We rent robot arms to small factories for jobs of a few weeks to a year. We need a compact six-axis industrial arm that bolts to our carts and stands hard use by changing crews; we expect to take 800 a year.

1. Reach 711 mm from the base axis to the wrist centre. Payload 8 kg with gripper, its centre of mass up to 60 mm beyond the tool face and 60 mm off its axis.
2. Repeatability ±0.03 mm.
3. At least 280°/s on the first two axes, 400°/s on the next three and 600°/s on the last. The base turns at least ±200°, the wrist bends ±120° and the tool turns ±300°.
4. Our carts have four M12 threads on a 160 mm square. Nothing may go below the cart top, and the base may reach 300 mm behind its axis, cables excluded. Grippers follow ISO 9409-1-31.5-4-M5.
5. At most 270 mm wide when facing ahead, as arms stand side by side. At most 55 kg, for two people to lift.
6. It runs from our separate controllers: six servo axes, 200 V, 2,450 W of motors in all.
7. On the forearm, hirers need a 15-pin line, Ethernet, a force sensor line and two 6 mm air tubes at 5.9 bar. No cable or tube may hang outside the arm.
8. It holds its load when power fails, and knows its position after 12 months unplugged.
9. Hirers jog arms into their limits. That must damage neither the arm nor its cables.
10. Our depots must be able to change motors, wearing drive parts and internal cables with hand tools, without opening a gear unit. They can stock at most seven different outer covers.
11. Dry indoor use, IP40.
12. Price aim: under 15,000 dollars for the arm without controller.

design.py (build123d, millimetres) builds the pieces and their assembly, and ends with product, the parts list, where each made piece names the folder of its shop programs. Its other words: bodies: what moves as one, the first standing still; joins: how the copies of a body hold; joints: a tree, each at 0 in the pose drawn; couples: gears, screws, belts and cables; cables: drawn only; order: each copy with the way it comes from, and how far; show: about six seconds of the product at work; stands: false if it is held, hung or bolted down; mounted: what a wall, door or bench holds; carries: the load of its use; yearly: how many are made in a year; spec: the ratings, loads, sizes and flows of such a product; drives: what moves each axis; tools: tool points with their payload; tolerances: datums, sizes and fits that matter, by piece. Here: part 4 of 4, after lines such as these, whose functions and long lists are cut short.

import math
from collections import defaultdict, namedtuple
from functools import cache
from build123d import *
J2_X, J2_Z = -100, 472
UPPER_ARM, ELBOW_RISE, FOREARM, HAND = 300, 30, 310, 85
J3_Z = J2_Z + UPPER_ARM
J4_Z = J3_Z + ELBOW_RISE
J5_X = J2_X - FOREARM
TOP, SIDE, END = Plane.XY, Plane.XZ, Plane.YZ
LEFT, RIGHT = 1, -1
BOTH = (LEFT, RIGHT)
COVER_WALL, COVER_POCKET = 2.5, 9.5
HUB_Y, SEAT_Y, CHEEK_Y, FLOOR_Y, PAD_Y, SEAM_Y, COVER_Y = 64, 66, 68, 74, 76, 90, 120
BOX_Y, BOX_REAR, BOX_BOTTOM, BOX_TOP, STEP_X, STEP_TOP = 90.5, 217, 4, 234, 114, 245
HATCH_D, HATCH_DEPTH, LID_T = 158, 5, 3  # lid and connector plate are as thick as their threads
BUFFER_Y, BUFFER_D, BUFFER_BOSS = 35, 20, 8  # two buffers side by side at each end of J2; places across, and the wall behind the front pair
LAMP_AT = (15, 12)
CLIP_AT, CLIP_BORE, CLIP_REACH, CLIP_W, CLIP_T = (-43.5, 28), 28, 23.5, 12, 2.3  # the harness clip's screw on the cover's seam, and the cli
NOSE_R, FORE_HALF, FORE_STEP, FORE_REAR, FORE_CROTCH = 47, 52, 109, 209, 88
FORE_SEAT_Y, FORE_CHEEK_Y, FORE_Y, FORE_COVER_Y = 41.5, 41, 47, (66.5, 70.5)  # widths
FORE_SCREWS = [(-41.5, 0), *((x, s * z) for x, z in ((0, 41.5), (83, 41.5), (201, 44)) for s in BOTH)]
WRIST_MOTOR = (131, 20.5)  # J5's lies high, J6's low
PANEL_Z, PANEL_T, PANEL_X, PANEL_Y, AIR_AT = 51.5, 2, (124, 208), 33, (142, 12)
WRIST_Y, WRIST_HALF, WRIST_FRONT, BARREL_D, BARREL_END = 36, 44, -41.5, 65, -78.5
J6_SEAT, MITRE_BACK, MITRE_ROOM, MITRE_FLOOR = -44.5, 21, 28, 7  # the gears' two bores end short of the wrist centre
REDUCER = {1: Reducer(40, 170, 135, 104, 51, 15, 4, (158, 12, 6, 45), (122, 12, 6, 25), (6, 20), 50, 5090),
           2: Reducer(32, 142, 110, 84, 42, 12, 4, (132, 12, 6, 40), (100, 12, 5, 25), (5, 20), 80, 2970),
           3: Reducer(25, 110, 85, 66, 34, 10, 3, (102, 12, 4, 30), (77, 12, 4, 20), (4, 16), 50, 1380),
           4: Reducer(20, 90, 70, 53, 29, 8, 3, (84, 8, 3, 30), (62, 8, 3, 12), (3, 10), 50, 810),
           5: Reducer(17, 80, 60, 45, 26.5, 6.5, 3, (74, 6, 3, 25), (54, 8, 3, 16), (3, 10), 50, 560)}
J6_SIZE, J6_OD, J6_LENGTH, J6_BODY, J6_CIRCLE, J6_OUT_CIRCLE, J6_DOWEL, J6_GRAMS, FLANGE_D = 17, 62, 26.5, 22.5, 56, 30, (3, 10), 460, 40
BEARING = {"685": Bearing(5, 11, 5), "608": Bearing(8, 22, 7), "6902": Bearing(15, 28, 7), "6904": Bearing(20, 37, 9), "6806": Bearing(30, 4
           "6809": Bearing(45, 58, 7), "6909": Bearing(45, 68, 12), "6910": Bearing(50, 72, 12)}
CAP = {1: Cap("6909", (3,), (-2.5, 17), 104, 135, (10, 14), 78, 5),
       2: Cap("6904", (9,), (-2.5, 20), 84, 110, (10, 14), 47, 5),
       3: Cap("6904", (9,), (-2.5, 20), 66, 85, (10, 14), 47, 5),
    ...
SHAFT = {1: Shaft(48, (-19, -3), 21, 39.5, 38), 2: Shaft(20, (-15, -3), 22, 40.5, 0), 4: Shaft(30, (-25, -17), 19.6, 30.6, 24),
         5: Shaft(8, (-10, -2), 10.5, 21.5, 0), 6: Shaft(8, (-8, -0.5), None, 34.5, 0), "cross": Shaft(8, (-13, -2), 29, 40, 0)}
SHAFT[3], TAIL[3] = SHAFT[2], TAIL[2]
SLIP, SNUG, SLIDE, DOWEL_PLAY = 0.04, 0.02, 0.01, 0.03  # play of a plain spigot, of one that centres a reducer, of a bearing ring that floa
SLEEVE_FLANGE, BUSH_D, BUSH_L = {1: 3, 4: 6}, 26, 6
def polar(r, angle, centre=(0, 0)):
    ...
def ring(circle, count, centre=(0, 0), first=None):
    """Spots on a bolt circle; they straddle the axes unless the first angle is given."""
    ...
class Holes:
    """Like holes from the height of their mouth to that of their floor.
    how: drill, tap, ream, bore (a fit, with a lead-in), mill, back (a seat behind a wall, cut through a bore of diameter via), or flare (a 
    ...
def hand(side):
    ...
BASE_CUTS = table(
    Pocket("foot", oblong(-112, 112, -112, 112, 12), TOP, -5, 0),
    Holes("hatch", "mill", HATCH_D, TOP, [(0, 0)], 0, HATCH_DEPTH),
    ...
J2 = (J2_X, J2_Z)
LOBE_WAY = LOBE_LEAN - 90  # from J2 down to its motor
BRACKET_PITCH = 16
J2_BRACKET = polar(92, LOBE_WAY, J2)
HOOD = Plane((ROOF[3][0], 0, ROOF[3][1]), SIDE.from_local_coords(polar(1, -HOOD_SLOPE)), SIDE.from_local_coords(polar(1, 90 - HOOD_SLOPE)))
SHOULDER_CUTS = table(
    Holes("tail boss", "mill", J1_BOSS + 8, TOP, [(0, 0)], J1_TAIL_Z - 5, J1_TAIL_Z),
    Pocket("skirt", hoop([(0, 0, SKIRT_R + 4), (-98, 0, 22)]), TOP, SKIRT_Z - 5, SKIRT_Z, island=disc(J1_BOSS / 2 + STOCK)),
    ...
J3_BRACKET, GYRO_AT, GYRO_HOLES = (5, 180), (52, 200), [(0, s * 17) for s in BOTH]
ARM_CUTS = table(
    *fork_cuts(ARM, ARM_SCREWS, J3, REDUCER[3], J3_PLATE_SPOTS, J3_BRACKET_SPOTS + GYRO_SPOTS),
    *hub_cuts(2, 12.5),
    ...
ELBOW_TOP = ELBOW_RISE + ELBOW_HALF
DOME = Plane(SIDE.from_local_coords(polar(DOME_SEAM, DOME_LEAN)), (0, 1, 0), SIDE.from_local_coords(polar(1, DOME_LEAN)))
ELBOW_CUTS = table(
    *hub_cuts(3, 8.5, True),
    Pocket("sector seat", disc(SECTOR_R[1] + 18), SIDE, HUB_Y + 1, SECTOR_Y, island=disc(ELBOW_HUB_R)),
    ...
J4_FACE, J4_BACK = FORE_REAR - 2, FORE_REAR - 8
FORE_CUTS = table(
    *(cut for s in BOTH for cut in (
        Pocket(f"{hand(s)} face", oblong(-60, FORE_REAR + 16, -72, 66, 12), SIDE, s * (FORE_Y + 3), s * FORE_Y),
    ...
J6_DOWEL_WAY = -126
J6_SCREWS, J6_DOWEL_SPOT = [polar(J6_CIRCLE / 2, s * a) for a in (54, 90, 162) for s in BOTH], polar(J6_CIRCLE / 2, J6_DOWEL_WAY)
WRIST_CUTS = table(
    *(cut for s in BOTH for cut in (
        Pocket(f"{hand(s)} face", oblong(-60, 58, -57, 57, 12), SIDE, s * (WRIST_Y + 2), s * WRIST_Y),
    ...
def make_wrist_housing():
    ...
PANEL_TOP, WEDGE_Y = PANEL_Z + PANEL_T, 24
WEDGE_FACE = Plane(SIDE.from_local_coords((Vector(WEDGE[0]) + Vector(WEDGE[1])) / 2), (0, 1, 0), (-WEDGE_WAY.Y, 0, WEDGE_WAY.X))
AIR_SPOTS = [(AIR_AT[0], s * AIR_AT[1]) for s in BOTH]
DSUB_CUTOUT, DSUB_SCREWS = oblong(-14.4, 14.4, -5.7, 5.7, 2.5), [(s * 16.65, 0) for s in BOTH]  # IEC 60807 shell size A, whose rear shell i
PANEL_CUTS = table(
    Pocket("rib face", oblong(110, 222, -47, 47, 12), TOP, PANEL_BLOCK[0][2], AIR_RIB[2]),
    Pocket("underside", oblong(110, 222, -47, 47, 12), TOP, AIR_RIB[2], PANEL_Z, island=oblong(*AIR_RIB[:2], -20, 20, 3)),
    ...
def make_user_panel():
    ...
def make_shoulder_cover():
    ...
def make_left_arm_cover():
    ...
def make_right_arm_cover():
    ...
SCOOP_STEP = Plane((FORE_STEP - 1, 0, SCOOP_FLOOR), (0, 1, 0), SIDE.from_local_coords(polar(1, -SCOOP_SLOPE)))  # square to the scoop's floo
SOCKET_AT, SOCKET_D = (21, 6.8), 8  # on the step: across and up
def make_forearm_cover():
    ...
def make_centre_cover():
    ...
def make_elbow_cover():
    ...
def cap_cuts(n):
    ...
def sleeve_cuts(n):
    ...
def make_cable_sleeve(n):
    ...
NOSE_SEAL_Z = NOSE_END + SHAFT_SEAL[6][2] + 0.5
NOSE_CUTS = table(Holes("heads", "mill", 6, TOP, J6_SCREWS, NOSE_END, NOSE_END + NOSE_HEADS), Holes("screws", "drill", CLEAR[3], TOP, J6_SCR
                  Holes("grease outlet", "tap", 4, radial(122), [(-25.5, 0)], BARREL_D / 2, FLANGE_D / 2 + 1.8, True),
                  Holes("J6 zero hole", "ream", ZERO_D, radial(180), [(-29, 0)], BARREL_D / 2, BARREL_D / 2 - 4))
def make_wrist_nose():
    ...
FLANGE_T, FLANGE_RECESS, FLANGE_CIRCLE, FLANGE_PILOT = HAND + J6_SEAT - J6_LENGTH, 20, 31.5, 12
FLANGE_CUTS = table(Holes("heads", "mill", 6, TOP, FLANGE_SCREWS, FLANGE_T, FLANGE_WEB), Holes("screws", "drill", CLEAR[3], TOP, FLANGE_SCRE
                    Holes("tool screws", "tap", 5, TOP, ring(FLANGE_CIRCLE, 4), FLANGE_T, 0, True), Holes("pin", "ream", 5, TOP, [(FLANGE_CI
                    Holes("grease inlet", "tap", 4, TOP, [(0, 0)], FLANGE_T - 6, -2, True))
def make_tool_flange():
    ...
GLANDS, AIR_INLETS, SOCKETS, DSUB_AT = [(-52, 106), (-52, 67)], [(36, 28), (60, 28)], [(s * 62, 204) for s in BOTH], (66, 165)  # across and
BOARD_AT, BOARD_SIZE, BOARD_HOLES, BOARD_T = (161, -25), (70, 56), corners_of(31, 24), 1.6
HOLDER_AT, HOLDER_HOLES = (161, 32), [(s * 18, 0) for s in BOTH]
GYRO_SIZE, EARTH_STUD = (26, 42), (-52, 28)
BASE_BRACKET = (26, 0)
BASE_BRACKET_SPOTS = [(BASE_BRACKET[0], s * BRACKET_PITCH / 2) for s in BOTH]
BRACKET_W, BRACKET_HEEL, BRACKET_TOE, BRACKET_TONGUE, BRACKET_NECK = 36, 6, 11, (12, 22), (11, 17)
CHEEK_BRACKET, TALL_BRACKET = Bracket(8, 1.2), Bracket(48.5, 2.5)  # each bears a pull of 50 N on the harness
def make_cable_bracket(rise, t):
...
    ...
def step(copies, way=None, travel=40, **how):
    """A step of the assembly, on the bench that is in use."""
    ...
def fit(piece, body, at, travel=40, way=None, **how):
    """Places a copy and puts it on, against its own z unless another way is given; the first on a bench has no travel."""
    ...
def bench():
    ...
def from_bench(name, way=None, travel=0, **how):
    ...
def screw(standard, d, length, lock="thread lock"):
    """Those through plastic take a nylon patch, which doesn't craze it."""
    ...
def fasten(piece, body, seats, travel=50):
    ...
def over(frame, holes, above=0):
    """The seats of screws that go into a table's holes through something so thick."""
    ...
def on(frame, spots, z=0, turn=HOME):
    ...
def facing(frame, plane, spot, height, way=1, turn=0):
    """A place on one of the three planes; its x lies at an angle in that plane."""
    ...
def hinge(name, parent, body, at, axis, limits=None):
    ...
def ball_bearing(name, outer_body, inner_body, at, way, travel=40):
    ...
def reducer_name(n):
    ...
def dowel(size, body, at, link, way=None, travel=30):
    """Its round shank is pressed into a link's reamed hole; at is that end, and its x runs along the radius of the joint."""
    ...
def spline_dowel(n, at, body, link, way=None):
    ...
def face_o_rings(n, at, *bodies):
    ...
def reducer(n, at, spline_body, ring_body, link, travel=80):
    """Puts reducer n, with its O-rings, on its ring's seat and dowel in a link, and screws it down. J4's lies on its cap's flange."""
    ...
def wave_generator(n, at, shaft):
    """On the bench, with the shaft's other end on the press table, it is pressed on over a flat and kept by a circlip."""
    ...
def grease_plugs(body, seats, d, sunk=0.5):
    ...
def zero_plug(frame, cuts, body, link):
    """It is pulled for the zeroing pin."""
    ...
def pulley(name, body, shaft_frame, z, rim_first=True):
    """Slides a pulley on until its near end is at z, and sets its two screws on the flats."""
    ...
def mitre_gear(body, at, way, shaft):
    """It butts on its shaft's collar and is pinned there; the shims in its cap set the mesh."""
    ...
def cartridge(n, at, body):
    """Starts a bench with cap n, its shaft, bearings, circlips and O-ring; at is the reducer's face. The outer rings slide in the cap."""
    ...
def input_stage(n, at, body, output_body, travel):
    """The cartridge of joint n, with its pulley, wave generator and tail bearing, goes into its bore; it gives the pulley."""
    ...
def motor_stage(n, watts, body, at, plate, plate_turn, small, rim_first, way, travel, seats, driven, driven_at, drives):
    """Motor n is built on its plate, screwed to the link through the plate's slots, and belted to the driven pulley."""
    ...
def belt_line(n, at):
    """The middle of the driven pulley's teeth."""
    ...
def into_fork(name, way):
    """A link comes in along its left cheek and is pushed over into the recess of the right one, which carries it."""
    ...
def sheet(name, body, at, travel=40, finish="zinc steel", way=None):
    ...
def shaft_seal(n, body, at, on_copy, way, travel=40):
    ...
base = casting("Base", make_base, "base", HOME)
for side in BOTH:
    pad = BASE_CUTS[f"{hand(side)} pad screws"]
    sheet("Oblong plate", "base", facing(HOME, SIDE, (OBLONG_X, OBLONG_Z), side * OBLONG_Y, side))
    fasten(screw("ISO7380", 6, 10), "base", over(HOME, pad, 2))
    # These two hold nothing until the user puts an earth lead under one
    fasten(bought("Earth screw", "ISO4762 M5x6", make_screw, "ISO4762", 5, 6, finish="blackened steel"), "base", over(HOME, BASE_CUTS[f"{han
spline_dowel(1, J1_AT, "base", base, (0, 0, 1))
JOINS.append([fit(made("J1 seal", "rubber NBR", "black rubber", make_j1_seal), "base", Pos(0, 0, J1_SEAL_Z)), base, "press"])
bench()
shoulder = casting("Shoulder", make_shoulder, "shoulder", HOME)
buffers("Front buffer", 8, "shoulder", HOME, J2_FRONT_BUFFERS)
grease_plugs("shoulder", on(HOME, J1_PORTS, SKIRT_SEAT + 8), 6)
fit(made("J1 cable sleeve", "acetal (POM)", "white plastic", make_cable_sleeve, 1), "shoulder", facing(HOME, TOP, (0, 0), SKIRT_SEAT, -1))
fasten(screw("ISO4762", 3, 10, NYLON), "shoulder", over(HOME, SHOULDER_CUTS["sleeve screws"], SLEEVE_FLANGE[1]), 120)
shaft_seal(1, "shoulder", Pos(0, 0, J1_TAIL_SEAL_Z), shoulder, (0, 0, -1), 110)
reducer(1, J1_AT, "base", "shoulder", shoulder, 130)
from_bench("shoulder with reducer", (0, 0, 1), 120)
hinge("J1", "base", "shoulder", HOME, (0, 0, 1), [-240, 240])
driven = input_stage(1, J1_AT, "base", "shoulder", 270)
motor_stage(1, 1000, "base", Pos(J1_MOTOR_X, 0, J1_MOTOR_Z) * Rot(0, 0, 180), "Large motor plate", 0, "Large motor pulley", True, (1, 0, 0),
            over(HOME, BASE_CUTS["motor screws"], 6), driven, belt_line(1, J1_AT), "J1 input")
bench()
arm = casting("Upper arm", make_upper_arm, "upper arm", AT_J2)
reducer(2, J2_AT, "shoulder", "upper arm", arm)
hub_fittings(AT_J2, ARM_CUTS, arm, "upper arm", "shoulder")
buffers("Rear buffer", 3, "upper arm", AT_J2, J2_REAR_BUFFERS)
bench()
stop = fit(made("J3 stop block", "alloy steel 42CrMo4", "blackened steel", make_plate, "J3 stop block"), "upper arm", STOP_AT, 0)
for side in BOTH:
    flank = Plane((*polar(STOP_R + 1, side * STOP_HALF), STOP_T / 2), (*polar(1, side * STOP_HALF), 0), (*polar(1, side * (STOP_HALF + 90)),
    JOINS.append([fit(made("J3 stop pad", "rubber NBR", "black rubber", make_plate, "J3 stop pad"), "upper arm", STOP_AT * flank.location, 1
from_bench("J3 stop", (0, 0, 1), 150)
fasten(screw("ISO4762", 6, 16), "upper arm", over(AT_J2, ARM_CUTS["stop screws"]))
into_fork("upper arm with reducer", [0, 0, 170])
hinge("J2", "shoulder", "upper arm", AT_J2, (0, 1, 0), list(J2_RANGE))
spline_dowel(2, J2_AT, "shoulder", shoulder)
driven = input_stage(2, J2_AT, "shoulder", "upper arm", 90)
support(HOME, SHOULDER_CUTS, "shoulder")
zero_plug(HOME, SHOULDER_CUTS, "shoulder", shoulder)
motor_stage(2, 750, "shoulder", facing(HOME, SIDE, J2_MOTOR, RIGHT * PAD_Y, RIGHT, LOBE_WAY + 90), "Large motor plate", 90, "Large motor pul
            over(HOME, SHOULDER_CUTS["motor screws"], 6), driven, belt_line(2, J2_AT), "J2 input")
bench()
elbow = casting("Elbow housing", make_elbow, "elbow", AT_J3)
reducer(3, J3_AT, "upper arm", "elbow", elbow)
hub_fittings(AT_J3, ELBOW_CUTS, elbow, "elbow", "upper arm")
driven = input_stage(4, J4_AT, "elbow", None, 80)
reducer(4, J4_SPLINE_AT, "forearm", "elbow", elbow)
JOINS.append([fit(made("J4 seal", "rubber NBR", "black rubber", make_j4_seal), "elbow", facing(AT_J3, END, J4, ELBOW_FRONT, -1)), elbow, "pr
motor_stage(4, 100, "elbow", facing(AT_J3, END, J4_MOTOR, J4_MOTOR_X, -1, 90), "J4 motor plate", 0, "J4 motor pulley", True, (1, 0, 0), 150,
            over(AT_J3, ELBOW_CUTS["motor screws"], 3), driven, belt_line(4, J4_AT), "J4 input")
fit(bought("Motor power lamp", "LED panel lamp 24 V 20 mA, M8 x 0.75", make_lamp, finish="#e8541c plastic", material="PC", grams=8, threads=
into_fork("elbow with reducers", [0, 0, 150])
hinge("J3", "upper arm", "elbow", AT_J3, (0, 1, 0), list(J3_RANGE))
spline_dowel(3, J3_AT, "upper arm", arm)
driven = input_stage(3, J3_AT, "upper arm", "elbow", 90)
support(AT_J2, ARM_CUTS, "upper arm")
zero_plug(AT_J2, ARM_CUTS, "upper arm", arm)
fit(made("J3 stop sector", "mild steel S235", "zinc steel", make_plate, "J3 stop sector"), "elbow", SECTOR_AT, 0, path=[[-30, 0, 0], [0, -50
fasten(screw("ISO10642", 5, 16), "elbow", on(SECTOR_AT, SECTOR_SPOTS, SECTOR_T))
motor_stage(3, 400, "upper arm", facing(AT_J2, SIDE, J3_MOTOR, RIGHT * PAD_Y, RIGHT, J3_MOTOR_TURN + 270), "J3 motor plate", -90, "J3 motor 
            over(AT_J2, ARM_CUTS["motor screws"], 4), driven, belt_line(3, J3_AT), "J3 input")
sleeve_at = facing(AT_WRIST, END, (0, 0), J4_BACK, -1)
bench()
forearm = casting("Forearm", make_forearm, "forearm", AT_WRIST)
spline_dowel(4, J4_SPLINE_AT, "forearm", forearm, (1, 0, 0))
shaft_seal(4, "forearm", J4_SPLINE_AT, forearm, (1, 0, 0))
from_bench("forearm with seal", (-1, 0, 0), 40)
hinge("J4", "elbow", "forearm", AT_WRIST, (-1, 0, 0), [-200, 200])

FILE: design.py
fasten(screw("ISO4762", *REDUCER[4].inner[2:]), "forearm", on(sleeve_at, ring(*REDUCER[4].inner[:2])), 270)
grease_plugs("forearm", on(sleeve_at, sleeve_cuts(4)["over the grease ports"].spots), 4)
fit(made("J4 cable sleeve", "acetal (POM)", "white plastic", make_cable_sleeve, 4), "forearm", sleeve_at, 330)
fasten(screw("ISO4762", 3, 12, NYLON), "forearm", over(sleeve_at, sleeve_cuts(4)["screws"]), 270)
bush = bought("Cable bush", "slit rubber cable bush 26 x 19 x 6", make_cable_bush, finish="black rubber", material="rubber NBR")
JOINS.append([fit(bush, "forearm", sleeve_at * Pos(0, 0, SLEEVE_FLANGE[4] - BUSH_L), 270), "J4 cable sleeve-1", "press"])
# The standoffs are self-clinching: their heads are pressed into the sheet, and are drawn plain
STANDOFF, BOARD_SCREW = bought("Standoff", "STANDOFF M3x8", make_standoff, finish="zinc steel"), screw("ISO7380", 3, 8)
GYRO = made("Gyro board", "FR4", "green", make_gyro_board)
front_at = facing(AT_WRIST, END, (0, 0), FORE_CROTCH - 2)
bench()
plate = sheet("Forearm front plate", "forearm", front_at, 0, WHITE)
for at in on(front_at, GYRO_HOLES):
    JOINS.append([fit(STANDOFF, "forearm", at, 20, (-1, 0, 0)), plate, "press"])
FORE_GYRO_AT = front_at * Pos(0, 0, 8)
fit(GYRO, "forearm", FORE_GYRO_AT, 20)
fasten(BOARD_SCREW, "forearm", on(FORE_GYRO_AT, GYRO_HOLES, BOARD_T), 20)
from_bench("front plate with gyro", path=[[-20, 0, 0], [0, 0, 110]])
fasten(screw("ISO7380", 3, 8), "forearm", over(AT_WRIST, FORE_CUTS["front plate screws"], 2), 150)
fasten(bought("J5 buffer", f"conical urethane buffer {BUFFER_D} x 20 with M5 x 10 stud", make_j5_buffer, finish="#77756c rubber", material="rubber", grams=9, threads=threads(True, 5, 0.8, [(0, 0)], 0, -10)),
       "forearm", over(AT_WRIST, FORE_CUTS["J5 buffers"], 2), 150)
JOINS.append([ball_bearing("6809", "forearm", "wrist", facing(AT_WRIST, SIDE, (0, 0), FORE_Y - BEARING["6809"].width), (0, -1, 0))[0], forearm, "press"])
zero_plug(AT_WRIST, FORE_CUTS, "forearm", forearm)

# ---------------------------------------------------------------- wrist, J5 and J6
J5_AT, J6_AT = facing(AT_WRIST, SIDE, (0, 0), RIGHT * FORE_SEAT_Y, RIGHT), facing(AT_WRIST, END, (0, 0), J6_SEAT)
CROSS_AT = facing(AT_WRIST, SIDE, (0, 0), WRIST_Y - CAP["cross"].faces[0])
FLANGE_AT = facing(AT_WRIST, END, (0, 0), J6_SEAT - J6_LENGTH, -1, 90)
bench()
wrist = fit(made("Wrist housing", "aluminium 6061-T6", WHITE, make_wrist_housing), "wrist", AT_WRIST, 0)
reducer(5, J5_AT, "forearm", "wrist", wrist, 50)
dowel(J6_DOWEL, "wrist", J6_AT * Pos(*J6_DOWEL_SPOT, J6_DOWEL[1] - 3) * Rot(0, 0, J6_DOWEL_WAY) * OVER, wrist, (-1, 0, 0))
shaft = cartridge(6, J6_AT, "wrist")
wave_generator(6, J6_AT, shaft)
mitre_gear("J6 input", J6_AT * Pos(0, 0, -J6_SEAT) * OVER, (1, 0, 0), shaft)
from_bench("J6 cartridge", (-1, 0, 0), 90)
facts = {"finish": "steel", "material": "alloy steel 42CrMo4"}
bench()
step([place(bought("J6 reducer housing", reducer_name(6), make_j6_reducer_part, "housing", grams=round(0.5 * J6_GRAMS), **facts), "wrist", J6_AT),
      place(bought("J6 reducer flexspline", reducer_name(6), make_j6_reducer_part, "output", grams=round(0.38 * J6_GRAMS), **facts,
                   threads=threads(False, 3, 0.5, ring(J6_OUT_CIRCLE, 12), -J6_LENGTH, 6.5 - J6_LENGTH)), "flange", J6_AT)])
face_o_rings(6, J6_AT, "wrist")
from_bench("J6 reducer with O-ring", (-1, 0, 0), 50)
nose = fit(made("Wrist nose", "aluminium 6061-T6", WHITE, make_wrist_nose), "wrist", J6_AT, 50, (-1, 0, 0))
fasten(screw("ISO4762", 3, 35), "wrist", over(J6_AT, NOSE_CUTS["screws"]))
fit(made("Tool flange", "steel C45", "nickel", make_tool_flange), "flange", FLANGE_AT)
fasten(screw("ISO4762", 3, 10), "flange", over(FLANGE_AT, FLANGE_CUTS["screws"]))
shaft_seal(6, "wrist", J6_AT * Pos(0, 0, NOSE_SEAL_Z) * OVER, nose, (-1, 0, 0))
grease_plugs("flange", over(FLANGE_AT, FLANGE_CUTS["grease inlet"]), 4)
grease_plugs("wrist", over(J6_AT, NOSE_CUTS["grease outlet"]) + [at for name, cut in WRIST_CUTS.items() if name.endswith("let") for at in over(AT_WRIST, cut)], 4)
fasten(screw("ISO4762", 4, 8), "wrist", over(AT_WRIST, WRIST_CUTS["user screws"]), 20)  # they hold nothing until the user fits a hose clamp
into_fork("wrist with reducers", [-110, 0, 0])
hinge("J5", "forearm", "wrist", AT_WRIST, (0, 1, 0), [-120, 120])
hinge("J6", "wrist", "flange", AT_WRIST, (-1, 0, 0), [-360, 360])
hinge("J6 input", "wrist", "J6 input", J6_AT, (1, 0, 0))
hinge("J6 cross shaft", "wrist", "J6 cross shaft", CROSS_AT, (0, -1, 0))
spline_dowel(5, J5_AT, "forearm", forearm)
j5_driven = input_stage(5, J5_AT, "forearm", "wrist", 60)
shaft = cartridge("cross", CROSS_AT, "wrist")
mitre_gear("J6 cross shaft", facing(AT_WRIST, SIDE, (0, 0), 0), (0, 1, 0), shaft)
j6_driven = pulley("Small pulley", "J6 cross shaft", CROSS_AT, SHAFT["cross"].pulley)
from_bench("cross shaft cartridge", (0, -1, 0), 60)
fasten(screw("ISO4762", 3, 12), "wrist", over(CROSS_AT, cap_cuts("cross")["screws"]))
# Bending J5 also turns J6, by a fiftieth, which the controller takes out; the couples leave that out
COUPLES.extend([{"follows": "J6 input", "drive": "J6", "ratio": 50, "between": ["J6 wave generator-1", "J6 reducer flexspline-1"], "unit": True},
                {"follows": "J6 cross shaft", "drive": "J6 input", "ratio": 1, "between": ["Mitre gear-2", "Mitre gear-1"]}])
for n, side, driven, line, drives in ((5, RIGHT, j5_driven, belt_line(5, J5_AT), "J5 input"), (6, LEFT, j6_driven, belt_line("cross", CROSS_AT), "J6 cross shaft")):
    at = facing(AT_WRIST, SIDE, (WRIST_MOTOR[0], -side * WRIST_MOTOR[1]), side * FORE_Y, side)
    motor_stage(n, 100, "forearm", at, "Wrist motor plate", 0, "Small pulley", False, way_of(at), 110, over(AT_WRIST, FORE_CUTS[f"{hand(side)} motor screws"], 3), driven, line, drives)


# ---------------------------------------------------------------- harness brackets, boards and panels
def tie(name, bracket, body, at, sizes):
    """The ties are really closed last, once the harness is threaded"""
    band = bought(name, "cable tie 4.6 x 200", make_cable_tie, sizes.t, finish="black plastic", material="PA6", flexible=True)
    JOINS.append([fit(band, body, at * Pos(BRACKET_TOE + sum(BRACKET_NECK) / 2, 0, sizes.rise + sizes.t), 0, in_place="tied"), bracket, "tie"])


for body, at in (("shoulder", facing(HOME, SIDE, J2_BRACKET, PAD_Y, 1, LOBE_WAY + 180)), ("upper arm", facing(AT_J2, SIDE, J3_BRACKET, PAD_Y, 1, 90))):
    bracket = fit(made("Cable bracket", "mild steel S235", "zinc steel", make_cable_bracket, *CHEEK_BRACKET), body, at)
    fasten(screw("ISO7380", 4, 8), body, on(at, [(0, s * BRACKET_PITCH / 2) for s in BOTH], CHEEK_BRACKET.t))
    tie("Cable tie", bracket, body, at, CHEEK_BRACKET)
HARNESS_CLIP_AT = over(AT_J3, ELBOW_CUTS["clip screw"])[0]
fit(bought("Harness clip", f"rubber-lined P-clip DIN 3016 {CLIP_BORE} x {CLIP_W}", make_harness_clip, finish="zinc steel", material="mild steel S235", grams=14), "elbow", HARNESS_CLIP_AT, 60)
fasten(screw("ISO7380", 4, 8), "elbow", [HARNESS_CLIP_AT * Pos(0, 0, CLIP_TAB)])
ARM_GYRO_AT = facing(AT_J2, SIDE, GYRO_AT, PAD_Y, 1, 12)
fit(GYRO, "upper arm", ARM_GYRO_AT)
fasten(screw("ISO7380", 3, 8), "upper arm", on(ARM_GYRO_AT, GYRO_HOLES, BOARD_T))

D_SUB = bought("D-sub socket", "D-sub socket 15 pin, with a keyed header behind", make_d_sub, finish="steel", grams=10)
JACK_POST = bought("Jack post", "D-sub jack post, hexagon 5, stud M3 x 6, tapped 4-40", make_jack_post, finish="nickel", material="brass C360", threads=threads(True, 3, 0.5, [(0, 0)], 0, -6))
M5_STUD = {"finish": "#d0d0d0 plastic", "grams": 6, "threads": threads(True, 5, 0.8, [(0, 0)], 0, -4)}
bench()
fit(made("User panel", "aluminium 6061-T6", WHITE, make_user_panel), "forearm", AT_WRIST, 0)
fit(D_SUB, "forearm", AT_WRIST * WEDGE_FACE.location, 20)
fasten(JACK_POST, "forearm", over(AT_WRIST, PANEL_CUTS["D-sub screws"], 1), 15)
AIR_ELBOWS, AIR_UNIONS = on(AT_WRIST, AIR_SPOTS, PANEL_TOP), over(AT_WRIST, PANEL_CUTS["air inlets"])
fasten(bought("Air elbow", "swivel push-in elbow M5 for 6 mm tube, with gasket", make_air_elbow, **M5_STUD), "forearm", AIR_ELBOWS, 20)
fasten(bought("Air union", "push-in union M5 for 6 mm tube, with gasket", make_air_union, **M5_STUD), "forearm", AIR_UNIONS, 20)
from_bench("user panel", (0, 0, 1), 30)
fasten(screw("ISO7380", 3, 8), "forearm", over(AT_WRIST, FORE_CUTS["panel screws"], PANEL_T))

hatch_at, bracket_at = Pos(0, 0, HATCH_DEPTH - 2), Pos(*BASE_BRACKET, HATCH_DEPTH)
bench()
sheet("Bottom plate", "base", hatch_at, 0)
bracket = fit(made("Base cable bracket", "mild steel S235", "zinc steel", make_cable_bracket, *TALL_BRACKET), "base", bracket_at)
fasten(screw("ISO7380", 4, 8), "base", on(hatch_at, BASE_BRACKET_SPOTS, 0, OVER), 20)
NUT = bought("Nut M4", "ISO4032 M4", make_nut, 4, finish="zinc steel")
fasten(NUT, "base", on(HOME, BASE_BRACKET_SPOTS, HATCH_DEPTH + TALL_BRACKET.t), 20)
tie("Base cable tie", bracket, "base", bracket_at, TALL_BRACKET)
from_bench("bottom plate with bracket", (0, 0, -1), 110)
fasten(screw("ISO7380", 4, 10), "base", over(HOME, BASE_CUTS["hatch screws"], 2))

REAR_AT = facing(HOME, END, (0, 0), BOX_REAR)
bench()
sheet("Connector plate", "base", REAR_AT, 0)
male = lambda d, pitch, length: threads(True, d, pitch, [(0, 0)], 0, -length)
for fitting, spots, d, pitch, high in (
        (bought("Cable gland", "cable gland M25 x 1.5", make_gland, finish="black plastic", material="PA6", grams=22, threads=male(25, 1.5, 10)), GLANDS, 25, 1.5, 5),
        (bought("Air bulkhead", "bulkhead push-in union M12 x 1 for 6 mm tube", make_bulkhead, 6.1, finish="#55565a plastic", grams=18, threads=male(12, 1, 14)), AIR_INLETS, 12, 1, 3),
        (bought("Base socket", "M12 panel socket, 8 pin, with a keyed header behind", make_bulkhead, 0, finish="#333336 plastic", grams=16, threads=male(12, 1, 14)), SOCKETS, 12, 1, 3)):
    fasten(fitting, "base", on(REAR_AT, spots, LID_T), 30)
    fasten(bought(f"Lock nut M{d}", f"lock nut M{d} x {pitch}", make_nut, d, finish="steel", material="brass C360", threads=threads(False, d, pitch, [(0, 0)], 0, high)), "base", on(REAR_AT, spots, 0, OVER), 30)
fasten(bought("Earth stud", "ISO7380 M4x12", make_screw, "ISO7380", 4, 12, finish="zinc steel"), "base", on(REAR_AT, [EARTH_STUD], LID_T), 20)
WASHER = bought("Washer M4", "ISO7089 M4", make_washer, 4, finish="blackened steel")
lug = bought("Earth lug", "crimped ring terminal M4 for 1.5 mm2", make_ring_terminal, finish="tin", material="copper")
LUG_AT = REAR_AT * Pos(*EARTH_STUD, -3.2) * OVER * Rot(0, 0, 90)
for piece, z in ((NUT, -3.2), (lug, 0), (NUT, 0.8)):
    fasten(piece, "base", [LUG_AT * Pos(0, 0, z)], 20)
dsub_at = REAR_AT * Pos(*DSUB_AT, LID_T) * Rot(0, 0, 90)
fit(D_SUB, "base", dsub_at, 20)
fasten(JACK_POST, "base", on(dsub_at, DSUB_SCREWS, 1), 15)
from_bench("connector plate", (1, 0, 0), 40)
fasten(screw("ISO7380", 4, 10), "base", over(HOME, BASE_CUTS["rear screws"], LID_T))

BOARD_PLACE, HOLDER_PLACE = Pos(*BOARD_AT, BOX_TOP + LID_T - 8) * OVER, Pos(*HOLDER_AT, BOX_TOP) * OVER
bench()
plate = sheet("Base lid", "base", Pos(0, 0, BOX_TOP), 0, "#77787c paint")
for at in on(BOARD_PLACE, BOARD_HOLES, -8):
    JOINS.append([fit(STANDOFF, "base", at, 20, (0, 0, 1)), plate, "press"])
fit(made("Interface board", "FR4", "green", make_interface_board), "base", BOARD_PLACE, 20)
fasten(BOARD_SCREW, "base", on(BOARD_PLACE, BOARD_HOLES, BOARD_T), 20)
holder = fit(bought("Cell holder", "battery holder for 2 separate AA cells, with sprung contacts, leads and keyed 3-pin plug", make_cell_holder, finish="black plastic", material="PP", grams=9), "base", HOLDER_PLACE, 20)
fasten(screw("ISO4762", 3, 6, NYLON), "base", on(HOLDER_PLACE, HOLDER_HOLES, 3), 20)
for side in BOTH:
    cell = bought("Backup cell", "lithium cell ER14505 (AA) 3.6 V 2.4 Ah, primary", make_cell, finish="#2a6fb5 plastic", grams=18)
    JOINS.append([fit(cell, "base", HOLDER_PLACE * Pos(-CELL_L / 2, side * CELL_Y, CELL_Z) * Rot(0, 90, 0), 25, (0, 0, -1)), holder, "snap"])
from_bench("lid with board and cells", (0, 0, 1), 40)
fasten(screw("ISO7380", 4, 10), "base", over(HOME, BASE_CUTS["lid screws"], LID_T))


# ---------------------------------------------------------------- covers
def cover_screws(body, seats):
    """Tightened to 0.45 N m, on washers that keep the ABS at 12 MPa."""
    fasten(WASHER, body, seats)
    fasten(screw("ISO4762", 4, 10, NYLON), body, [at * Pos(0, 0, 0.8) for at in seats])


def cover(name, function, body, at, seats, travel=50):
    fit(made(name, "ABS", WHITE_PLASTIC, function), body, at, travel)
    cover_screws(body, seats)


LEDGE, ARM_SOCKETS = COVER_WALL + 0.5, {}
for side in BOTH:
    cover("Shoulder cover", make_shoulder_cover, "shoulder", facing(HOME, SIDE, J2, side * SEAM_Y, side, LOBE_WAY), over(HOME, SHOULDER_CUTS[f"{hand(side)} cover screws"], LEDGE))
    cover(f"{hand(side).title()} arm cover", make_left_arm_cover if side == LEFT else make_right_arm_cover, "upper arm", facing(AT_J2, SIDE, (0, 0), side * SEAM_Y, side, 90 - side * 90),
          over(AT_J2, ARM_CUTS[f"{hand(side)} cover screws"], LEDGE))
    at = facing(AT_WRIST, SIDE, (0, 0), side * FORE_Y, side)
    bench()
    shell = fit(made("Forearm cover", "ABS", WHITE_PLASTIC, make_forearm_cover), "forearm", at, 0)
    ARM_SOCKETS[side] = facing(at, SCOOP_STEP, SOCKET_AT, 0, -1)
    JOINS.append([fit(bought("Arm socket", "M8 snap-in panel socket, 8 pin, with a keyed header behind", make_arm_socket, finish="black plastic", material="PA6", grams=5), "forearm", ARM_SOCKETS[side], 16), shell, "snap"])
    from_bench(f"{hand(side)} forearm cover", way_of(at), 40)
    cover_screws("forearm", on(at, FORE_SCREWS, LEDGE))
cover("Shoulder centre cover", make_centre_cover, "shoulder", HOOD.location, over(HOME, SHOULDER_CUTS["hood screws"], LEDGE), 30)
cover("Elbow cover", make_elbow_cover, "elbow", AT_J3 * DOME.location, over(AT_J3, ELBOW_CUTS["cover screws"], LEDGE))


def copies(piece):
    return [at * SHAPES[piece]() for at in PLACES[piece]]


# ================================================================ cables
# The harness runs up the hollow J1 and J4 and through the trunnions of J2 and J3. Its leads lie loose and greased, side by side. It is gripped once on every link,
# with a slack bow between each two grips, and a lead leaves it only past its own link's grip. Stations: body, place, heading.
# Every lead has a keyed plug at each end, at the user's sockets too. The plugs pass the J4 sleeve one after the other, so the harness is made up on the bench,
# and is drawn back through J1 or J4 when their belts are changed. Plugs on leads aren't drawn
UP, DOWN, FORWARD, BACK, INWARD, OUTWARD = (0, 0, 1), (0, 0, -1), (-1, 0, 0), (1, 0, 0), (0, 1, 0), (0, -1, 0)
HARNESS_Y = -(PAD_Y + sum(CHEEK_BRACKET) + HARNESS_R)
HARNESS_Z, LOBE_UP = HATCH_DEPTH + sum(TALL_BRACKET) + HARNESS_R, SIDE.from_local_coords(polar(1, LOBE_WAY + 180))


def up_the_cheek(before):
    x, z = polar(before, LOBE_WAY, J2)
    return x, HARNESS_Y, z


HARNESS = [("base", (45, 0, HARNESS_Z), FORWARD), ("base", (-15, 0, 51), FORWARD), ("base", (-50, 0, 86), UP), ("base", (0, 0, 160), UP),
           ("shoulder", (0, 0, 262), UP), ("shoulder", (5, -15, 292), (0.3, -0.68, 0.67)), ("shoulder", (12, -47, 310), (0, -0.93, 0.37)),
           ("shoulder", (4, -83, 327), (-0.45, -0.7, 0.55)), ("shoulder", up_the_cheek(143), LOBE_UP), ("shoulder", up_the_cheek(63), LOBE_UP),
           ("shoulder", up_the_cheek(32), LOBE_UP), ("shoulder", (J2_X, HARNESS_Y + 32, J2_Z), INWARD),
           ("upper arm", (-97, -22, 506), (0.1, 0, 1)), ("upper arm", (-91, -26, 550), (0.15, -0.35, 0.9)), ("upper arm", (-87, -68, 596), (0, -0.75, 0.65)),
           ("upper arm", (J2_X + J3_BRACKET[0], HARNESS_Y, 662), UP), ("upper arm", (J2_X + J3_BRACKET[0], HARNESS_Y, 681), UP),
           ("upper arm", (J2_X, HARNESS_Y, J3_Z - 32), UP), ("upper arm", (J2_X, HARNESS_Y + 32, J3_Z), INWARD),
           ("elbow", (-86, -41, 768), (0.8, 0.6, -0.05)), ("elbow", spot_of(HARNESS_CLIP_AT, (CLIP_REACH, 0, -CLIP_BORE / 2)), way_of(HARNESS_CLIP_AT, (0, 1, 0))),
           ("elbow", (-113, -1, 817), (-0.5, 0.1, -0.85)), ("elbow", (-139, 0, J4_Z), FORWARD), ("forearm", (J5_X + J4_BACK - 2, 0, J4_Z), FORWARD)]
IN_SHOULDER, IN_ARM, IN_ELBOW, IN_FOREARM = 9, 16, 20, 23  # the stations at the grips


def harness(lane, last):
    """The stations of one cable, which keeps its lane (radius, angle) in the bundle."""
    heading, side, stations = Vector(FORWARD), Vector(0, *polar(*lane)), []
    for body, at, way in HARNESS[:last + 1]:
        way = Vector(way).normalized()
        side -= (heading + way) * (side.dot(way) / (1 + heading.dot(way)))
        heading = way
        stations.append((body, Vector(at) + side, way))
    return stations


def via(body, *stations, frame=HOME):
    return [(body, Vector(spot_of(frame, at)), Vector(way_of(frame, way))) for at, way in stations]


def into_motor(n, which):
    _, _, at, watts, body = MOTORS[n]
    return via(body, (motor_plug(watts, which), FORWARD), frame=at)


def from_power_gland(lane):
    y, z = polar(*lane, GLANDS[1])
    return via("base", ((BOX_REAR + LID_T + GLAND_DEPTH, y, z), FORWARD), ((118, y, z), FORWARD))


def down_the_box(side, k):
    """Past the ledge of the J1 motor plate, to the harness bracket."""
    return via("base", ((104 - 3.2 * (k % 3), side * (60 + 3.4 * (k // 3)), 160), DOWN), ((102 - 3.2 * (k % 3), side * (36 + 3.4 * (k // 3)), 104), (-0.25, -side * 0.6, -0.75)))


# Plugs of the interface board: six encoders and two gyros, the signal cable and the cells
BOARD_PLUGS = [(x, y) for x in (-24, -9) for y in (-14.4, -4.8, 4.8, 14.4)]
TRUNK_PLUG, CELL_PLUG, GYRO_PLUG, PLUG_H = (24, 0), (4, -22), (-GYRO_SIZE[0] / 2 + 1, 0), BOARD_T + 4.2


def from_board(k):
    return via("base", ((*BOARD_PLUGS[k], PLUG_H), UP), frame=BOARD_PLACE) + via("base", ((122 - 3.2 * (k % 3), -48 - 3.4 * (k // 3), 198), (-0.7, -0.4, -0.6))) + down_the_box(-1, k)


def from_rear(spot, depth):
    return via("base", ((BOX_REAR + LID_T - depth, *spot), FORWARD))


def to_arm_socket(side):
    return via("forearm", ((182, -side * 22, side * 8), (0, -side, side * 0.35)), ((181, -side * 42, side * 16), (0, -side, side * 0.35)), ((163, -side * 59, side * SOCKET_AT[0]), FORWARD), frame=AT_WRIST) + \
        via("forearm", ((0, 0, -14), UP), frame=ARM_SOCKETS[side])


def air_line(k, lane):
    y, z = AIR_INLETS[k]
    return [*from_rear(AIR_INLETS[k], 14), *via("base", ((112, min(y, 48), z), FORWARD)), *harness(lane, IN_FOREARM), *via("forearm", ((180.5, 7.5 - 15 * k, 26), (0, 0.2 - 0.4 * k, 1)), frame=AT_WRIST),
            *via("forearm", ((0, 0, AIR_UNION_L), DOWN), frame=AIR_UNIONS[k])]


def cable(d, finish, *stations):
    return {"d": d, "finish": finish, "through": [[body, [round(v, 2) for v in at], [round(v, 3) for v in way.normalized()]] for run in stations for body, at, way in run]}


POWER, SIGNAL, USER = "orange rubber", "green rubber", "grey rubber"
CABLES = {
    "J1 motor and brake": cable(7, POWER, from_power_gland((5.5, 240)), via("base", ((87, -35, 48), (0, 0.83, -0.55))), into_motor(1, 1)),
    "J2 motor and brake": cable(7, POWER, from_power_gland((5.5, 0)), harness((11.5, 60), IN_SHOULDER),
                                via("shoulder", ((-39, -95, 462), (1, 0.15, 0.05)), ((-15, -95, 434), (-0.25, -0.1, -0.95)), ((22, -98, 362), (0.1, 0.15, -1)), ((27, -67, 314), (0.4, 0.8, -0.5)), ((62, -32, 328), (0.35, 0.05, 0.95))), into_motor(2, 1)),
    "J3 motor and brake": cable(6, POWER, from_power_gland((6, 120)), harness((12, 0), IN_ARM),
                                via("upper arm", ((-63, -100, 701), (1, 0, -0.05)), ((-43, -99, 680), (0, 0.05, -1)), ((-58, -85, 618), (0.05, 0.65, -0.75)), ((-44, -40, 578), (0, 1, 0.1))), into_motor(3, 1)),
    "J4 motor and brake": cable(4, POWER, from_power_gland((7, 60)), harness((12, 253), IN_ELBOW), via("elbow", ((-73, 0, 831), (-0.6, 0.8, -0.05)), ((-66, 18, 804), (0.25, -0.65, -0.75))), into_motor(4, 1)),
    "J5 motor and brake": cable(4, POWER, from_power_gland((7, 180)), harness((6.6, 39), IN_FOREARM), into_motor(5, 1)),
    "J6 motor and brake": cable(4, POWER, from_power_gland((7, 300)), harness((6.6, 195), IN_FOREARM), into_motor(6, 1)),
    **{f"Lamp {pole}": cable(1.6, finish, from_power_gland((1, 90 * side)), harness((12, 228 + 4 * side), IN_ELBOW), via("elbow", ((-74 + side, -2, 826), (-0.5, 0.85, 0.05))),
                             via("elbow", ((LAMP_AT[0] + 2 * side, LAMP_AT[1], ELBOW_TOP - 15), UP), frame=AT_J3))
       for pole, finish, side in (("24 V", "red rubber", 1), ("return", "black rubber", -1))},
    "Earth": cable(2.8, "yellow rubber", via("base", ((BOX_REAR + LID_T + GLAND_DEPTH, GLANDS[1][0], GLANDS[1][1] - 7.8), FORWARD), ((BOX_REAR - 10, GLANDS[1][0], GLANDS[1][1] - 7.8), FORWARD), ((190, -33, 52), (0, 0.9, -0.4)),
                                                      ((201, -16, 39), (0.7, 0, -0.7))), via("base", (LUG_END, (0, 1, 0)), frame=LUG_AT)),
    "J1 encoder": cable(3, SIGNAL, from_board(0), via("base", ((92, -8, 56), (-0.1, 0.55, -0.83))), into_motor(1, -1)),

    "J2 encoder": cable(3, SIGNAL, from_board(1), harness((12, 88), IN_SHOULDER),
                        via("shoulder", ((-53, -108, 440), (0.9, 0, 0.45)), ((-27, -104, 425), (0.55, 0, -0.85)), ((13, -91, 362), (0.2, 0.3, -0.9)), ((25, -66, 327), (0.4, 0.9, -0.1)), ((49, -41, 362), (-0.2, 0.25, 0.95))), into_motor(2, -1)),
    "J3 encoder": cable(3, SIGNAL, from_board(2), harness((12, 26), IN_ARM),
                        via("upper arm", ((-74, -106, 691), (1, 0, 0)), ((-61, -104, 678), (0, 0, -1)), ((-59, -82, 623), (0, 0.6, -0.8)), ((-42, -36, 599), (0.1, 1, -0.1))), into_motor(3, -1)),
    "J4 encoder": cable(3, SIGNAL, from_board(3), harness((12, 273), IN_ELBOW), via("elbow", ((-64, 1, 829), (-0.35, 0.9, -0.2)), ((-59, 11, 806), (0, -0.4, -0.9))), into_motor(4, -1)),
    "J5 encoder": cable(3, SIGNAL, from_board(4), harness((6.6, 110), IN_FOREARM), into_motor(5, -1)),
    "J6 encoder": cable(3, SIGNAL, from_board(5), harness((6.6, 162), IN_FOREARM), into_motor(6, -1)),
    "Arm gyro": cable(3, SIGNAL, from_board(6), harness((12, 335), IN_ARM), via("upper arm", ((-74, -94, 691), (1, -0.1, 0)), ((-63, -109, 670), (-0.8, 0, -0.6)), ((-69, -87, 661), (0.05, 0.75, 0.65))),
                      via("upper arm", ((*GYRO_PLUG, BOARD_T + 2), BACK), frame=ARM_GYRO_AT)),
    "Forearm gyro": cable(3, SIGNAL, from_board(7), harness((6.6, 136), IN_FOREARM), via("forearm", ((158, -14, -43.2), FORWARD), ((120, -24, -43.2), FORWARD), ((103, -27, -24), (-0.2, 0, 1)), frame=AT_WRIST),
                          via("forearm", ((*GYRO_PLUG, BOARD_T + 2), BACK), frame=FORE_GYRO_AT)),
    "Signal cable": cable(9, SIGNAL, from_rear(GLANDS[0], -GLAND_DEPTH), from_rear(GLANDS[0], 0), via("base", ((187, -61, 138), (0, -0.15, 1)), ((187, -61, 160), (0, 0.15, 1))), via("base", ((*TRUNK_PLUG, PLUG_H), DOWN), frame=BOARD_PLACE)),
    "Backup lead": cable(2, "red rubber", via("base", ((4, 12, CELL_Z + 8), UP), frame=HOLDER_PLACE), via("base", ((BOARD_AT[0] + 4, 7, 207), OUTWARD)), via("base", ((*CELL_PLUG, PLUG_H), DOWN), frame=BOARD_PLACE)),
    "User wires": cable(5, USER, from_rear(DSUB_AT, 10), via("base", ((130, 68, 167), FORWARD)), down_the_box(1, 0)[1:], harness((0, 0), IN_FOREARM), via("forearm", ((182, 0, 18), UP), ((186, 0, 53.5), UP), frame=AT_WRIST)),
    "Ethernet": cable(4.5, "blue rubber", from_rear(SOCKETS[1], 14), via("base", ((135, -70, 200), FORWARD)), down_the_box(-1, 11), harness((6.6, 77), IN_FOREARM), to_arm_socket(LEFT)),
    "Force sensor": cable(3.5, USER, from_rear(SOCKETS[0], 14), via("base", ((135, 66, 200), FORWARD)), down_the_box(1, 8), harness((6.6, 235), IN_FOREARM), to_arm_socket(RIGHT)),
    "Air 1": cable(6, "blue plastic", air_line(0, (6.6, 300))),
    "Air 2": cable(6, "white plastic", air_line(1, (6.6, 354)))}


if __name__ == "__main__":
    assembly = Compound(children=[
        *copies("Base"),  # Base
        *copies("Oblong plate"),  # Oblong plate
        *copies("Button screw M6x10 with thread lock"),  # Button screw M6x10 with thread lock
        *copies("Earth screw"),  # Earth screw
        *copies("Dowel 6x20"),  # Dowel 6x20
        *copies("J1 seal"),  # J1 seal
        *copies("Shoulder"),  # Shoulder
        *copies("Front buffer"),  # Front buffer
        *copies("Grease plug M6"),  # Grease plug M6
        *copies("J1 cable sleeve"),  # J1 cable sleeve
        *copies("Cap screw M3x10 with nylon patch"),  # Cap screw M3x10 with nylon patch
        *copies("J1 shaft seal"),  # J1 shaft seal
        *copies("J1 reducer flexspline"),  # J1 reducer flexspline
        *copies("J1 reducer bearing outer"),  # J1 reducer bearing outer
        *copies("J1 reducer bearing inner"),  # J1 reducer bearing inner
        *copies("J1 reducer circular spline"),  # J1 reducer circular spline
        *copies("O-ring 106x1"),  # O-ring 106x1
        *copies("O-ring 139x1"),  # O-ring 139x1
        *copies("Cap screw M6x45 with thread lock"),  # Cap screw M6x45 with thread lock
        *copies("J1 bearing cap"),  # J1 bearing cap
        *copies("J1 input shaft"),  # J1 input shaft
        *copies("Bearing 6909 outer ring"),  # Bearing 6909 outer ring
        *copies("Bearing 6909 inner ring"),  # Bearing 6909 inner ring
        *copies("Circlip shaft 45"),  # Circlip shaft 45
        *copies("Circlip bore 68"),  # Circlip bore 68
        *copies("O-ring 101x1.5"),  # O-ring 101x1.5
        *copies("J1 pulley"),  # J1 pulley
        *copies("Set screw M5x20 with thread lock"),  # Set screw M5x20 with thread lock
        *copies("J1 wave generator"),  # J1 wave generator
        *copies("Circlip shaft 48"),  # Circlip shaft 48
        *copies("Bearing 6809 outer ring"),  # Bearing 6809 outer ring
        *copies("Bearing 6809 inner ring"),  # Bearing 6809 inner ring
        *copies("Cap screw M6x25 with thread lock"),  # Cap screw M6x25 with thread lock
        *copies("Motor 1000 W stator"),  # Motor 1000 W stator
        *copies("Motor 1000 W brake"),  # Motor 1000 W brake
        *copies("Motor 1000 W encoder"),  # Motor 1000 W encoder
        *copies("Motor 1000 W rotor"),  # Motor 1000 W rotor
        *copies("Large motor plate"),  # Large motor plate
        *copies("Cap screw M5x16 with thread lock"),  # Cap screw M5x16 with thread lock
        *copies("Large motor pulley"),  # Large motor pulley
        *copies("Set screw M5x12 with thread lock"),  # Set screw M5x12 with thread lock
        *copies("Washer M5"),  # Washer M5
        *copies("Belt 545-5M"),  # Belt 545-5M
        *copies("Upper arm"),  # Upper arm
        *copies("Dowel 5x20"),  # Dowel 5x20
        *copies("J2 reducer flexspline"),  # J2 reducer flexspline
        *copies("J2 reducer bearing outer"),  # J2 reducer bearing outer
        *copies("J2 reducer bearing inner"),  # J2 reducer bearing inner
        *copies("J2 reducer circular spline"),  # J2 reducer circular spline
        *copies("O-ring 86x1"),  # O-ring 86x1
        *copies("O-ring 114x1"),  # O-ring 114x1
        *copies("Cap screw M6x40 with thread lock"),  # Cap screw M6x40 with thread lock
        *copies("Bearing 6910 outer ring"),  # Bearing 6910 outer ring
        *copies("Bearing 6910 inner ring"),  # Bearing 6910 inner ring
        *copies("Rear buffer"),  # Rear buffer
        *copies("J3 stop block"),  # J3 stop block
        *copies("J3 stop pad"),  # J3 stop pad
        *copies("Cap screw M6x16 with thread lock"),  # Cap screw M6x16 with thread lock
        *copies("J2 bearing cap"),  # J2 bearing cap
        *copies("Arm input shaft"),  # Arm input shaft
        *copies("Bearing 6904 outer ring"),  # Bearing 6904 outer ring
        *copies("Bearing 6904 inner ring"),  # Bearing 6904 inner ring
        *copies("Circlip shaft 20"),  # Circlip shaft 20
        *copies("Circlip bore 37"),  # Circlip bore 37
        *copies("O-ring 81x1.5"),  # O-ring 81x1.5
        *copies("J2 pulley"),  # J2 pulley
        *copies("J2 wave generator"),  # J2 wave generator
        *copies("Bearing 6902 outer ring"),  # Bearing 6902 outer ring
        *copies("Bearing 6902 inner ring"),  # Bearing 6902 inner ring
        *copies("Cap screw M5x25 with thread lock"),  # Cap screw M5x25 with thread lock
        *copies("Trunnion"),  # Trunnion
        *copies("Button screw M4x12 with thread lock"),  # Button screw M4x12 with thread lock
        *copies("Blanking plug"),  # Blanking plug
        *copies("Motor 750 W stator"),  # Motor 750 W stator
        *copies("Motor 750 W brake"),  # Motor 750 W brake
        *copies("Motor 750 W encoder"),  # Motor 750 W encoder
        *copies("Motor 750 W rotor"),  # Motor 750 W rotor
        *copies("Belt 480-5M"),  # Belt 480-5M
        *copies("Elbow housing"),  # Elbow housing
        *copies("Dowel 4x16"),  # Dowel 4x16
        *copies("J3 reducer flexspline"),  # J3 reducer flexspline
        *copies("J3 reducer bearing outer"),  # J3 reducer bearing outer
        *copies("J3 reducer bearing inner"),  # J3 reducer bearing inner
        *copies("J3 reducer circular spline"),  # J3 reducer circular spline
        *copies("O-ring 68x1"),  # O-ring 68x1
        *copies("O-ring 89x1"),  # O-ring 89x1
        *copies("Cap screw M4x30 with thread lock"),  # Cap screw M4x30 with thread lock
        *copies("J4 bearing cap"),  # J4 bearing cap
        *copies("Circlip bore 42"),  # Circlip bore 42
        *copies("J4 input shaft"),  # J4 input shaft
        *copies("Bearing 6806 outer ring"),  # Bearing 6806 outer ring
        *copies("Bearing 6806 inner ring"),  # Bearing 6806 inner ring
        *copies("Circlip shaft 30"),  # Circlip shaft 30
        *copies("J4 pulley"),  # J4 pulley
        *copies("Set screw M3x4 with thread lock"),  # Set screw M3x4 with thread lock
        *copies("J4 wave generator"),  # J4 wave generator
        *copies("Dowel 3x10"),  # Dowel 3x10
        *copies("J4 reducer flexspline"),  # J4 reducer flexspline
        *copies("J4 reducer bearing outer"),  # J4 reducer bearing outer
        *copies("J4 reducer bearing inner"),  # J4 reducer bearing inner
        *copies("J4 reducer circular spline"),  # J4 reducer circular spline
        *copies("O-ring 55x1"),  # O-ring 55x1
        *copies("O-ring 74x1"),  # O-ring 74x1
        *copies("Cap screw M3x30 with thread lock"),  # Cap screw M3x30 with thread lock
        *copies("J4 seal"),  # J4 seal
        *copies("Motor 100 W stator"),  # Motor 100 W stator
        *copies("Motor 100 W brake"),  # Motor 100 W brake
        *copies("Motor 100 W encoder"),  # Motor 100 W encoder
        *copies("Motor 100 W rotor"),  # Motor 100 W rotor
        *copies("J4 motor plate"),  # J4 motor plate
        *copies("Cap screw M3x8 with thread lock"),  # Cap screw M3x8 with thread lock
        *copies("J4 motor pulley"),  # J4 motor pulley
        *copies("Button screw M4x10 with thread lock"),  # Button screw M4x10 with thread lock
        *copies("Belt 207-3M"),  # Belt 207-3M
        *copies("Motor power lamp"),  # Motor power lamp
        *copies("J3 bearing cap"),  # J3 bearing cap
        *copies("O-ring 63x1.5"),  # O-ring 63x1.5
        *copies("J3 pulley"),  # J3 pulley
        *copies("J3 wave generator"),  # J3 wave generator
        *copies("Cap screw M4x20 with thread lock"),  # Cap screw M4x20 with thread lock
        *copies("J3 stop sector"),  # J3 stop sector
        *copies("Countersunk screw M5x16 with thread lock"),  # Countersunk screw M5x16 with thread lock
        *copies("Motor 400 W stator"),  # Motor 400 W stator
        *copies("Motor 400 W brake"),  # Motor 400 W brake
        *copies("Motor 400 W encoder"),  # Motor 400 W encoder
        *copies("Motor 400 W rotor"),  # Motor 400 W rotor
        *copies("J3 motor plate"),  # J3 motor plate
        *copies("Cap screw M4x12 with thread lock"),  # Cap screw M4x12 with thread lock
        *copies("J3 motor pulley"),  # J3 motor pulley
        *copies("Set screw M5x6 with thread lock"),  # Set screw M5x6 with thread lock
        *copies("Cap screw M5x12 with thread lock"),  # Cap screw M5x12 with thread lock
        *copies("Belt 475-5M"),  # Belt 475-5M
        *copies("Forearm"),  # Forearm
        *copies("J4 shaft seal"),  # J4 shaft seal
        *copies("Cap screw M3x12 with thread lock"),  # Cap screw M3x12 with thread lock
        *copies("Grease plug M4"),  # Grease plug M4
        *copies("J4 cable sleeve"),  # J4 cable sleeve
        *copies("Cap screw M3x12 with nylon patch"),  # Cap screw M3x12 with nylon patch
        *copies("Cable bush"),  # Cable bush
        *copies("Standoff"),  # Standoff
        *copies("Button screw M3x8 with thread lock"),  # Button screw M3x8 with thread lock
        *copies("Gyro board"),  # Gyro board
        *copies("Forearm front plate"),  # Forearm front plate
        *copies("J5 buffer"),  # J5 buffer
        *copies("Wrist housing"),  # Wrist housing
        *copies("J5 reducer flexspline"),  # J5 reducer flexspline
        *copies("J5 reducer bearing outer"),  # J5 reducer bearing outer
        *copies("J5 reducer bearing inner"),  # J5 reducer bearing inner
        *copies("J5 reducer circular spline"),  # J5 reducer circular spline
        *copies("O-ring 47x1"),  # O-ring 47x1
        *copies("O-ring 64x1"),  # O-ring 64x1
        *copies("Cap screw M3x25 with thread lock"),  # Cap screw M3x25 with thread lock
        *copies("J6 bearing cap"),  # J6 bearing cap
        *copies("Circlip bore 22"),  # Circlip bore 22
        *copies("Shim"),  # Shim
        *copies("J6 input shaft"),  # J6 input shaft
        *copies("Bearing 608 outer ring"),  # Bearing 608 outer ring
        *copies("Bearing 608 inner ring"),  # Bearing 608 inner ring
        *copies("O-ring 25x1.5"),  # O-ring 25x1.5
        *copies("J6 wave generator"),  # J6 wave generator
        *copies("Circlip shaft 8"),  # Circlip shaft 8
        *copies("Mitre gear"),  # Mitre gear
        *copies("Spring pin"),  # Spring pin
        *copies("J6 reducer housing"),  # J6 reducer housing
        *copies("J6 reducer flexspline"),  # J6 reducer flexspline
        *copies("Wrist nose"),  # Wrist nose
        *copies("Cap screw M3x35 with thread lock"),  # Cap screw M3x35 with thread lock
        *copies("Tool flange"),  # Tool flange
        *copies("Cap screw M3x10 with thread lock"),  # Cap screw M3x10 with thread lock
        *copies("J6 seal"),  # J6 seal
        *copies("Cap screw M4x8 with thread lock"),  # Cap screw M4x8 with thread lock
        *copies("J5 bearing cap"),  # J5 bearing cap
        *copies("J5 input shaft"),  # J5 input shaft
        *copies("O-ring 42x1.5"),  # O-ring 42x1.5
        *copies("J5 pulley"),  # J5 pulley
        *copies("J5 wave generator"),  # J5 wave generator
        *copies("Bearing 685 outer ring"),  # Bearing 685 outer ring
        *copies("Bearing 685 inner ring"),  # Bearing 685 inner ring
        *copies("Countersunk screw M3x16 with thread lock"),  # Countersunk screw M3x16 with thread lock
        *copies("J5 trunnion"),  # J5 trunnion
        *copies("J6 cross shaft"),  # J6 cross shaft
        *copies("Small pulley"),  # Small pulley
        *copies("Wrist motor plate"),  # Wrist motor plate
        *copies("Belt 339-3M"),  # Belt 339-3M
        *copies("Belt 324-3M"),  # Belt 324-3M
        *copies("Cable bracket"),  # Cable bracket
        *copies("Button screw M4x8 with thread lock"),  # Button screw M4x8 with thread lock
        *copies("Cable tie"),  # Cable tie
        *copies("Harness clip"),  # Harness clip
        *copies("D-sub socket"),  # D-sub socket
        *copies("Jack post"),  # Jack post
        *copies("User panel"),  # User panel
        *copies("Air elbow"),  # Air elbow
        *copies("Air union"),  # Air union
        *copies("Bottom plate"),  # Bottom plate
        *copies("Base cable bracket"),  # Base cable bracket
        *copies("Nut M4"),  # Nut M4
        *copies("Base cable tie"),  # Base cable tie
        *copies("Connector plate"),  # Connector plate
        *copies("Cable gland"),  # Cable gland
        *copies("Air bulkhead"),  # Air bulkhead
        *copies("Base socket"),  # Base socket
        *copies("Lock nut M25"),  # Lock nut M25
        *copies("Lock nut M12"),  # Lock nut M12
        *copies("Earth stud"),  # Earth stud
        *copies("Washer M4"),  # Washer M4
        *copies("Earth lug"),  # Earth lug
        *copies("Base lid"),  # Base lid
        *copies("Interface board"),  # Interface board
        *copies("Cell holder"),  # Cell holder
        *copies("Cap screw M3x6 with nylon patch"),  # Cap screw M3x6 with nylon patch
        *copies("Backup cell"),  # Backup cell
        *copies("Shoulder cover"),  # Shoulder cover
        *copies("Cap screw M4x10 with nylon patch"),  # Cap screw M4x10 with nylon patch
        *copies("Left arm cover"),  # Left arm cover
        *copies("Forearm cover"),  # Forearm cover
        *copies("Arm socket"),  # Arm socket
        *copies("Right arm cover"),  # Right arm cover
        *copies("Shoulder centre cover"),  # Shoulder centre cover
        *copies("Elbow cover"),  # Elbow cover
    ])


def bored_seats(cuts):
    """Seats and dowel holes are H7; the seats of pressed bearings are drawn at the middle of M7. Seats over 100 are milled to size against the probe."""
    fits = [cut for cut in cuts.values() if isinstance(cut, Holes) and cut.how in ("bore", "ream")]
    return {"general": "ISO 2768-mK",
            "features": [{"at": spot_of(at.location), "d": cut.d, "size": "JS7" if cut.name == "bearing seat" else "H7", "position": 0.06}
                         for cut in fits for at in cut.seats(-cut.depth / 2) if "zero" not in cut.name]}


TOLERANCES = {name: bored_seats(cuts) for name, cuts in (("Base", BASE_CUTS), ("Shoulder", SHOULDER_CUTS), ("Upper arm", ARM_CUTS), ("Elbow housing", ELBOW_CUTS),
                                                         ("Forearm", FORE_CUTS), ("Wrist housing", WRIST_CUTS))}
TOLERANCES["Tool flange"] = {"general": "ISO 2768-mK", "datums": [[-FLANGE_PILOT, 0, 0], [(FLANGE_PILOT - SLIP) / 2, 0, -1]],
                             "features": [{"at": [0, 0, FLANGE_T - 3], "d": FLANGE_RECESS, "size": "H7", "position": 0.05}, {"at": [0, FLANGE_D / 2, FLANGE_T / 2], "d": FLANGE_D, "size": "h8", "ra": 0.8},
                                          {"at": [FLANGE_CIRCLE / 2, 0, FLANGE_T / 2], "d": 5, "size": "H7", "position": 0.05}]}

product = {
    "name": "Compact six-axis industrial robot arm, 711 mm reach",
    "yearly": 800,
    "pieces": PIECES,
    "bodies": dict(BODIES),
    "joins": JOINS,
    # The ranges are each axis's own; the controller keeps the hand off base and floor, which J2 alone would reach past -104 degrees
    "joints": sorted(JOINTS, key=lambda joint: (len(joint["name"]) > 2, joint["name"])),
    "couples": COUPLES,
    "drives": [{"joint": f"J{n}", "by": list(MOTORS[n][:2]), "rated": rated, "peak": peak, "speed": speed, "brake": True, **({"with": "J5"} if n == 6 else {})}
               for n, rated, peak, speed in ((1, 220, 500, 331), (2, 165, 390, 332), (3, 65, 125, 450), (4, 16.6, 48, 450), (5, 16.6, 44, 450), (6, 9.4, 23, 720))],
    "tools": [{"on": "Tool flange-1", "at": [J5_X - HAND, 0, J4_Z], "payload_kg": 8}],
    # Rails, all fused in the controller, whose stop circuit opens the contactor before the amplifiers and drops the brakes:
    #   200 V three-phase from six amplifiers, power gland: J1 5.6 A (17 A peak) and J2 4.4 A (13 A) on 1.25 mm2, J3 2.8 A (8.5 A) on 0.75 mm2, J4 to J6 0.9 A (2.7 A) on 0.3 mm2
    #   24 V 2 A, power gland: one brake output an axis (0.25 to 0.45 A), in its motor's cable with the earth core; the motor power lamp, 20 mA
    #   5 V 1 A, signal gland and interface board: six encoders (0.1 A each) and two gyro boards (20 mA each), each with an RS-485 pair
    #   3.6 V from two cells, each behind its own diode on the interface board, and 100 ohms: the encoders' turn counters, 0.2 mA
    #   earth: 1.5 mm2 from the power gland to its own stud, and a core to each motor's frame
    "cables": list(CABLES.values()),
    "tolerances": TOLERANCES,
    "order": BENCHES[0],
    "stands": False,
    "mounted": ["Base-1"],
    "show": [{"move": {"J1": 55, "J2": -48, "J3": -8, "J5": -34, "J6": 40}, "seconds": 1.3},
             {"move": {"J1": 55, "J2": -20, "J3": 10, "J4": 0, "J5": -80, "J6": 40}, "seconds": 0.7},
             {"move": {"J1": -70, "J2": -10, "J3": 35, "J4": 110, "J5": 65, "J6": -180}, "seconds": 1.6},
             {"move": {"J1": -70, "J2": -55, "J3": 20, "J4": 0, "J5": -55, "J6": 180}, "seconds": 1.2},
             {"move": {"J1": 0, "J2": 0, "J3": 0, "J4": 0, "J5": 0, "J6": 0}, "seconds": 1.3}],
    "carries": [{"on": ["Tool flange-1"], "newtons": 80}],
    "spec": {"grams": 49000, "size": [758, None, 870], "volts": 200, "watts": 2450, "ip": 40, "mates": [["Tool flange-1", "PCD 31.5"], ["Base-1", "holes 160"]],
             # The user's air, through the panel on the forearm; its valves are outside the robot
             "flows": [{"of": "air", "bar": 5.9, "in": spot_of(union, (0, 0, 4)), "out": spot_of(elbow * AIR_NOSE.location, (0, 0, 4)), "bore": 2} for union, elbow in zip(AIR_UNIONS, AIR_ELBOWS)]},
}
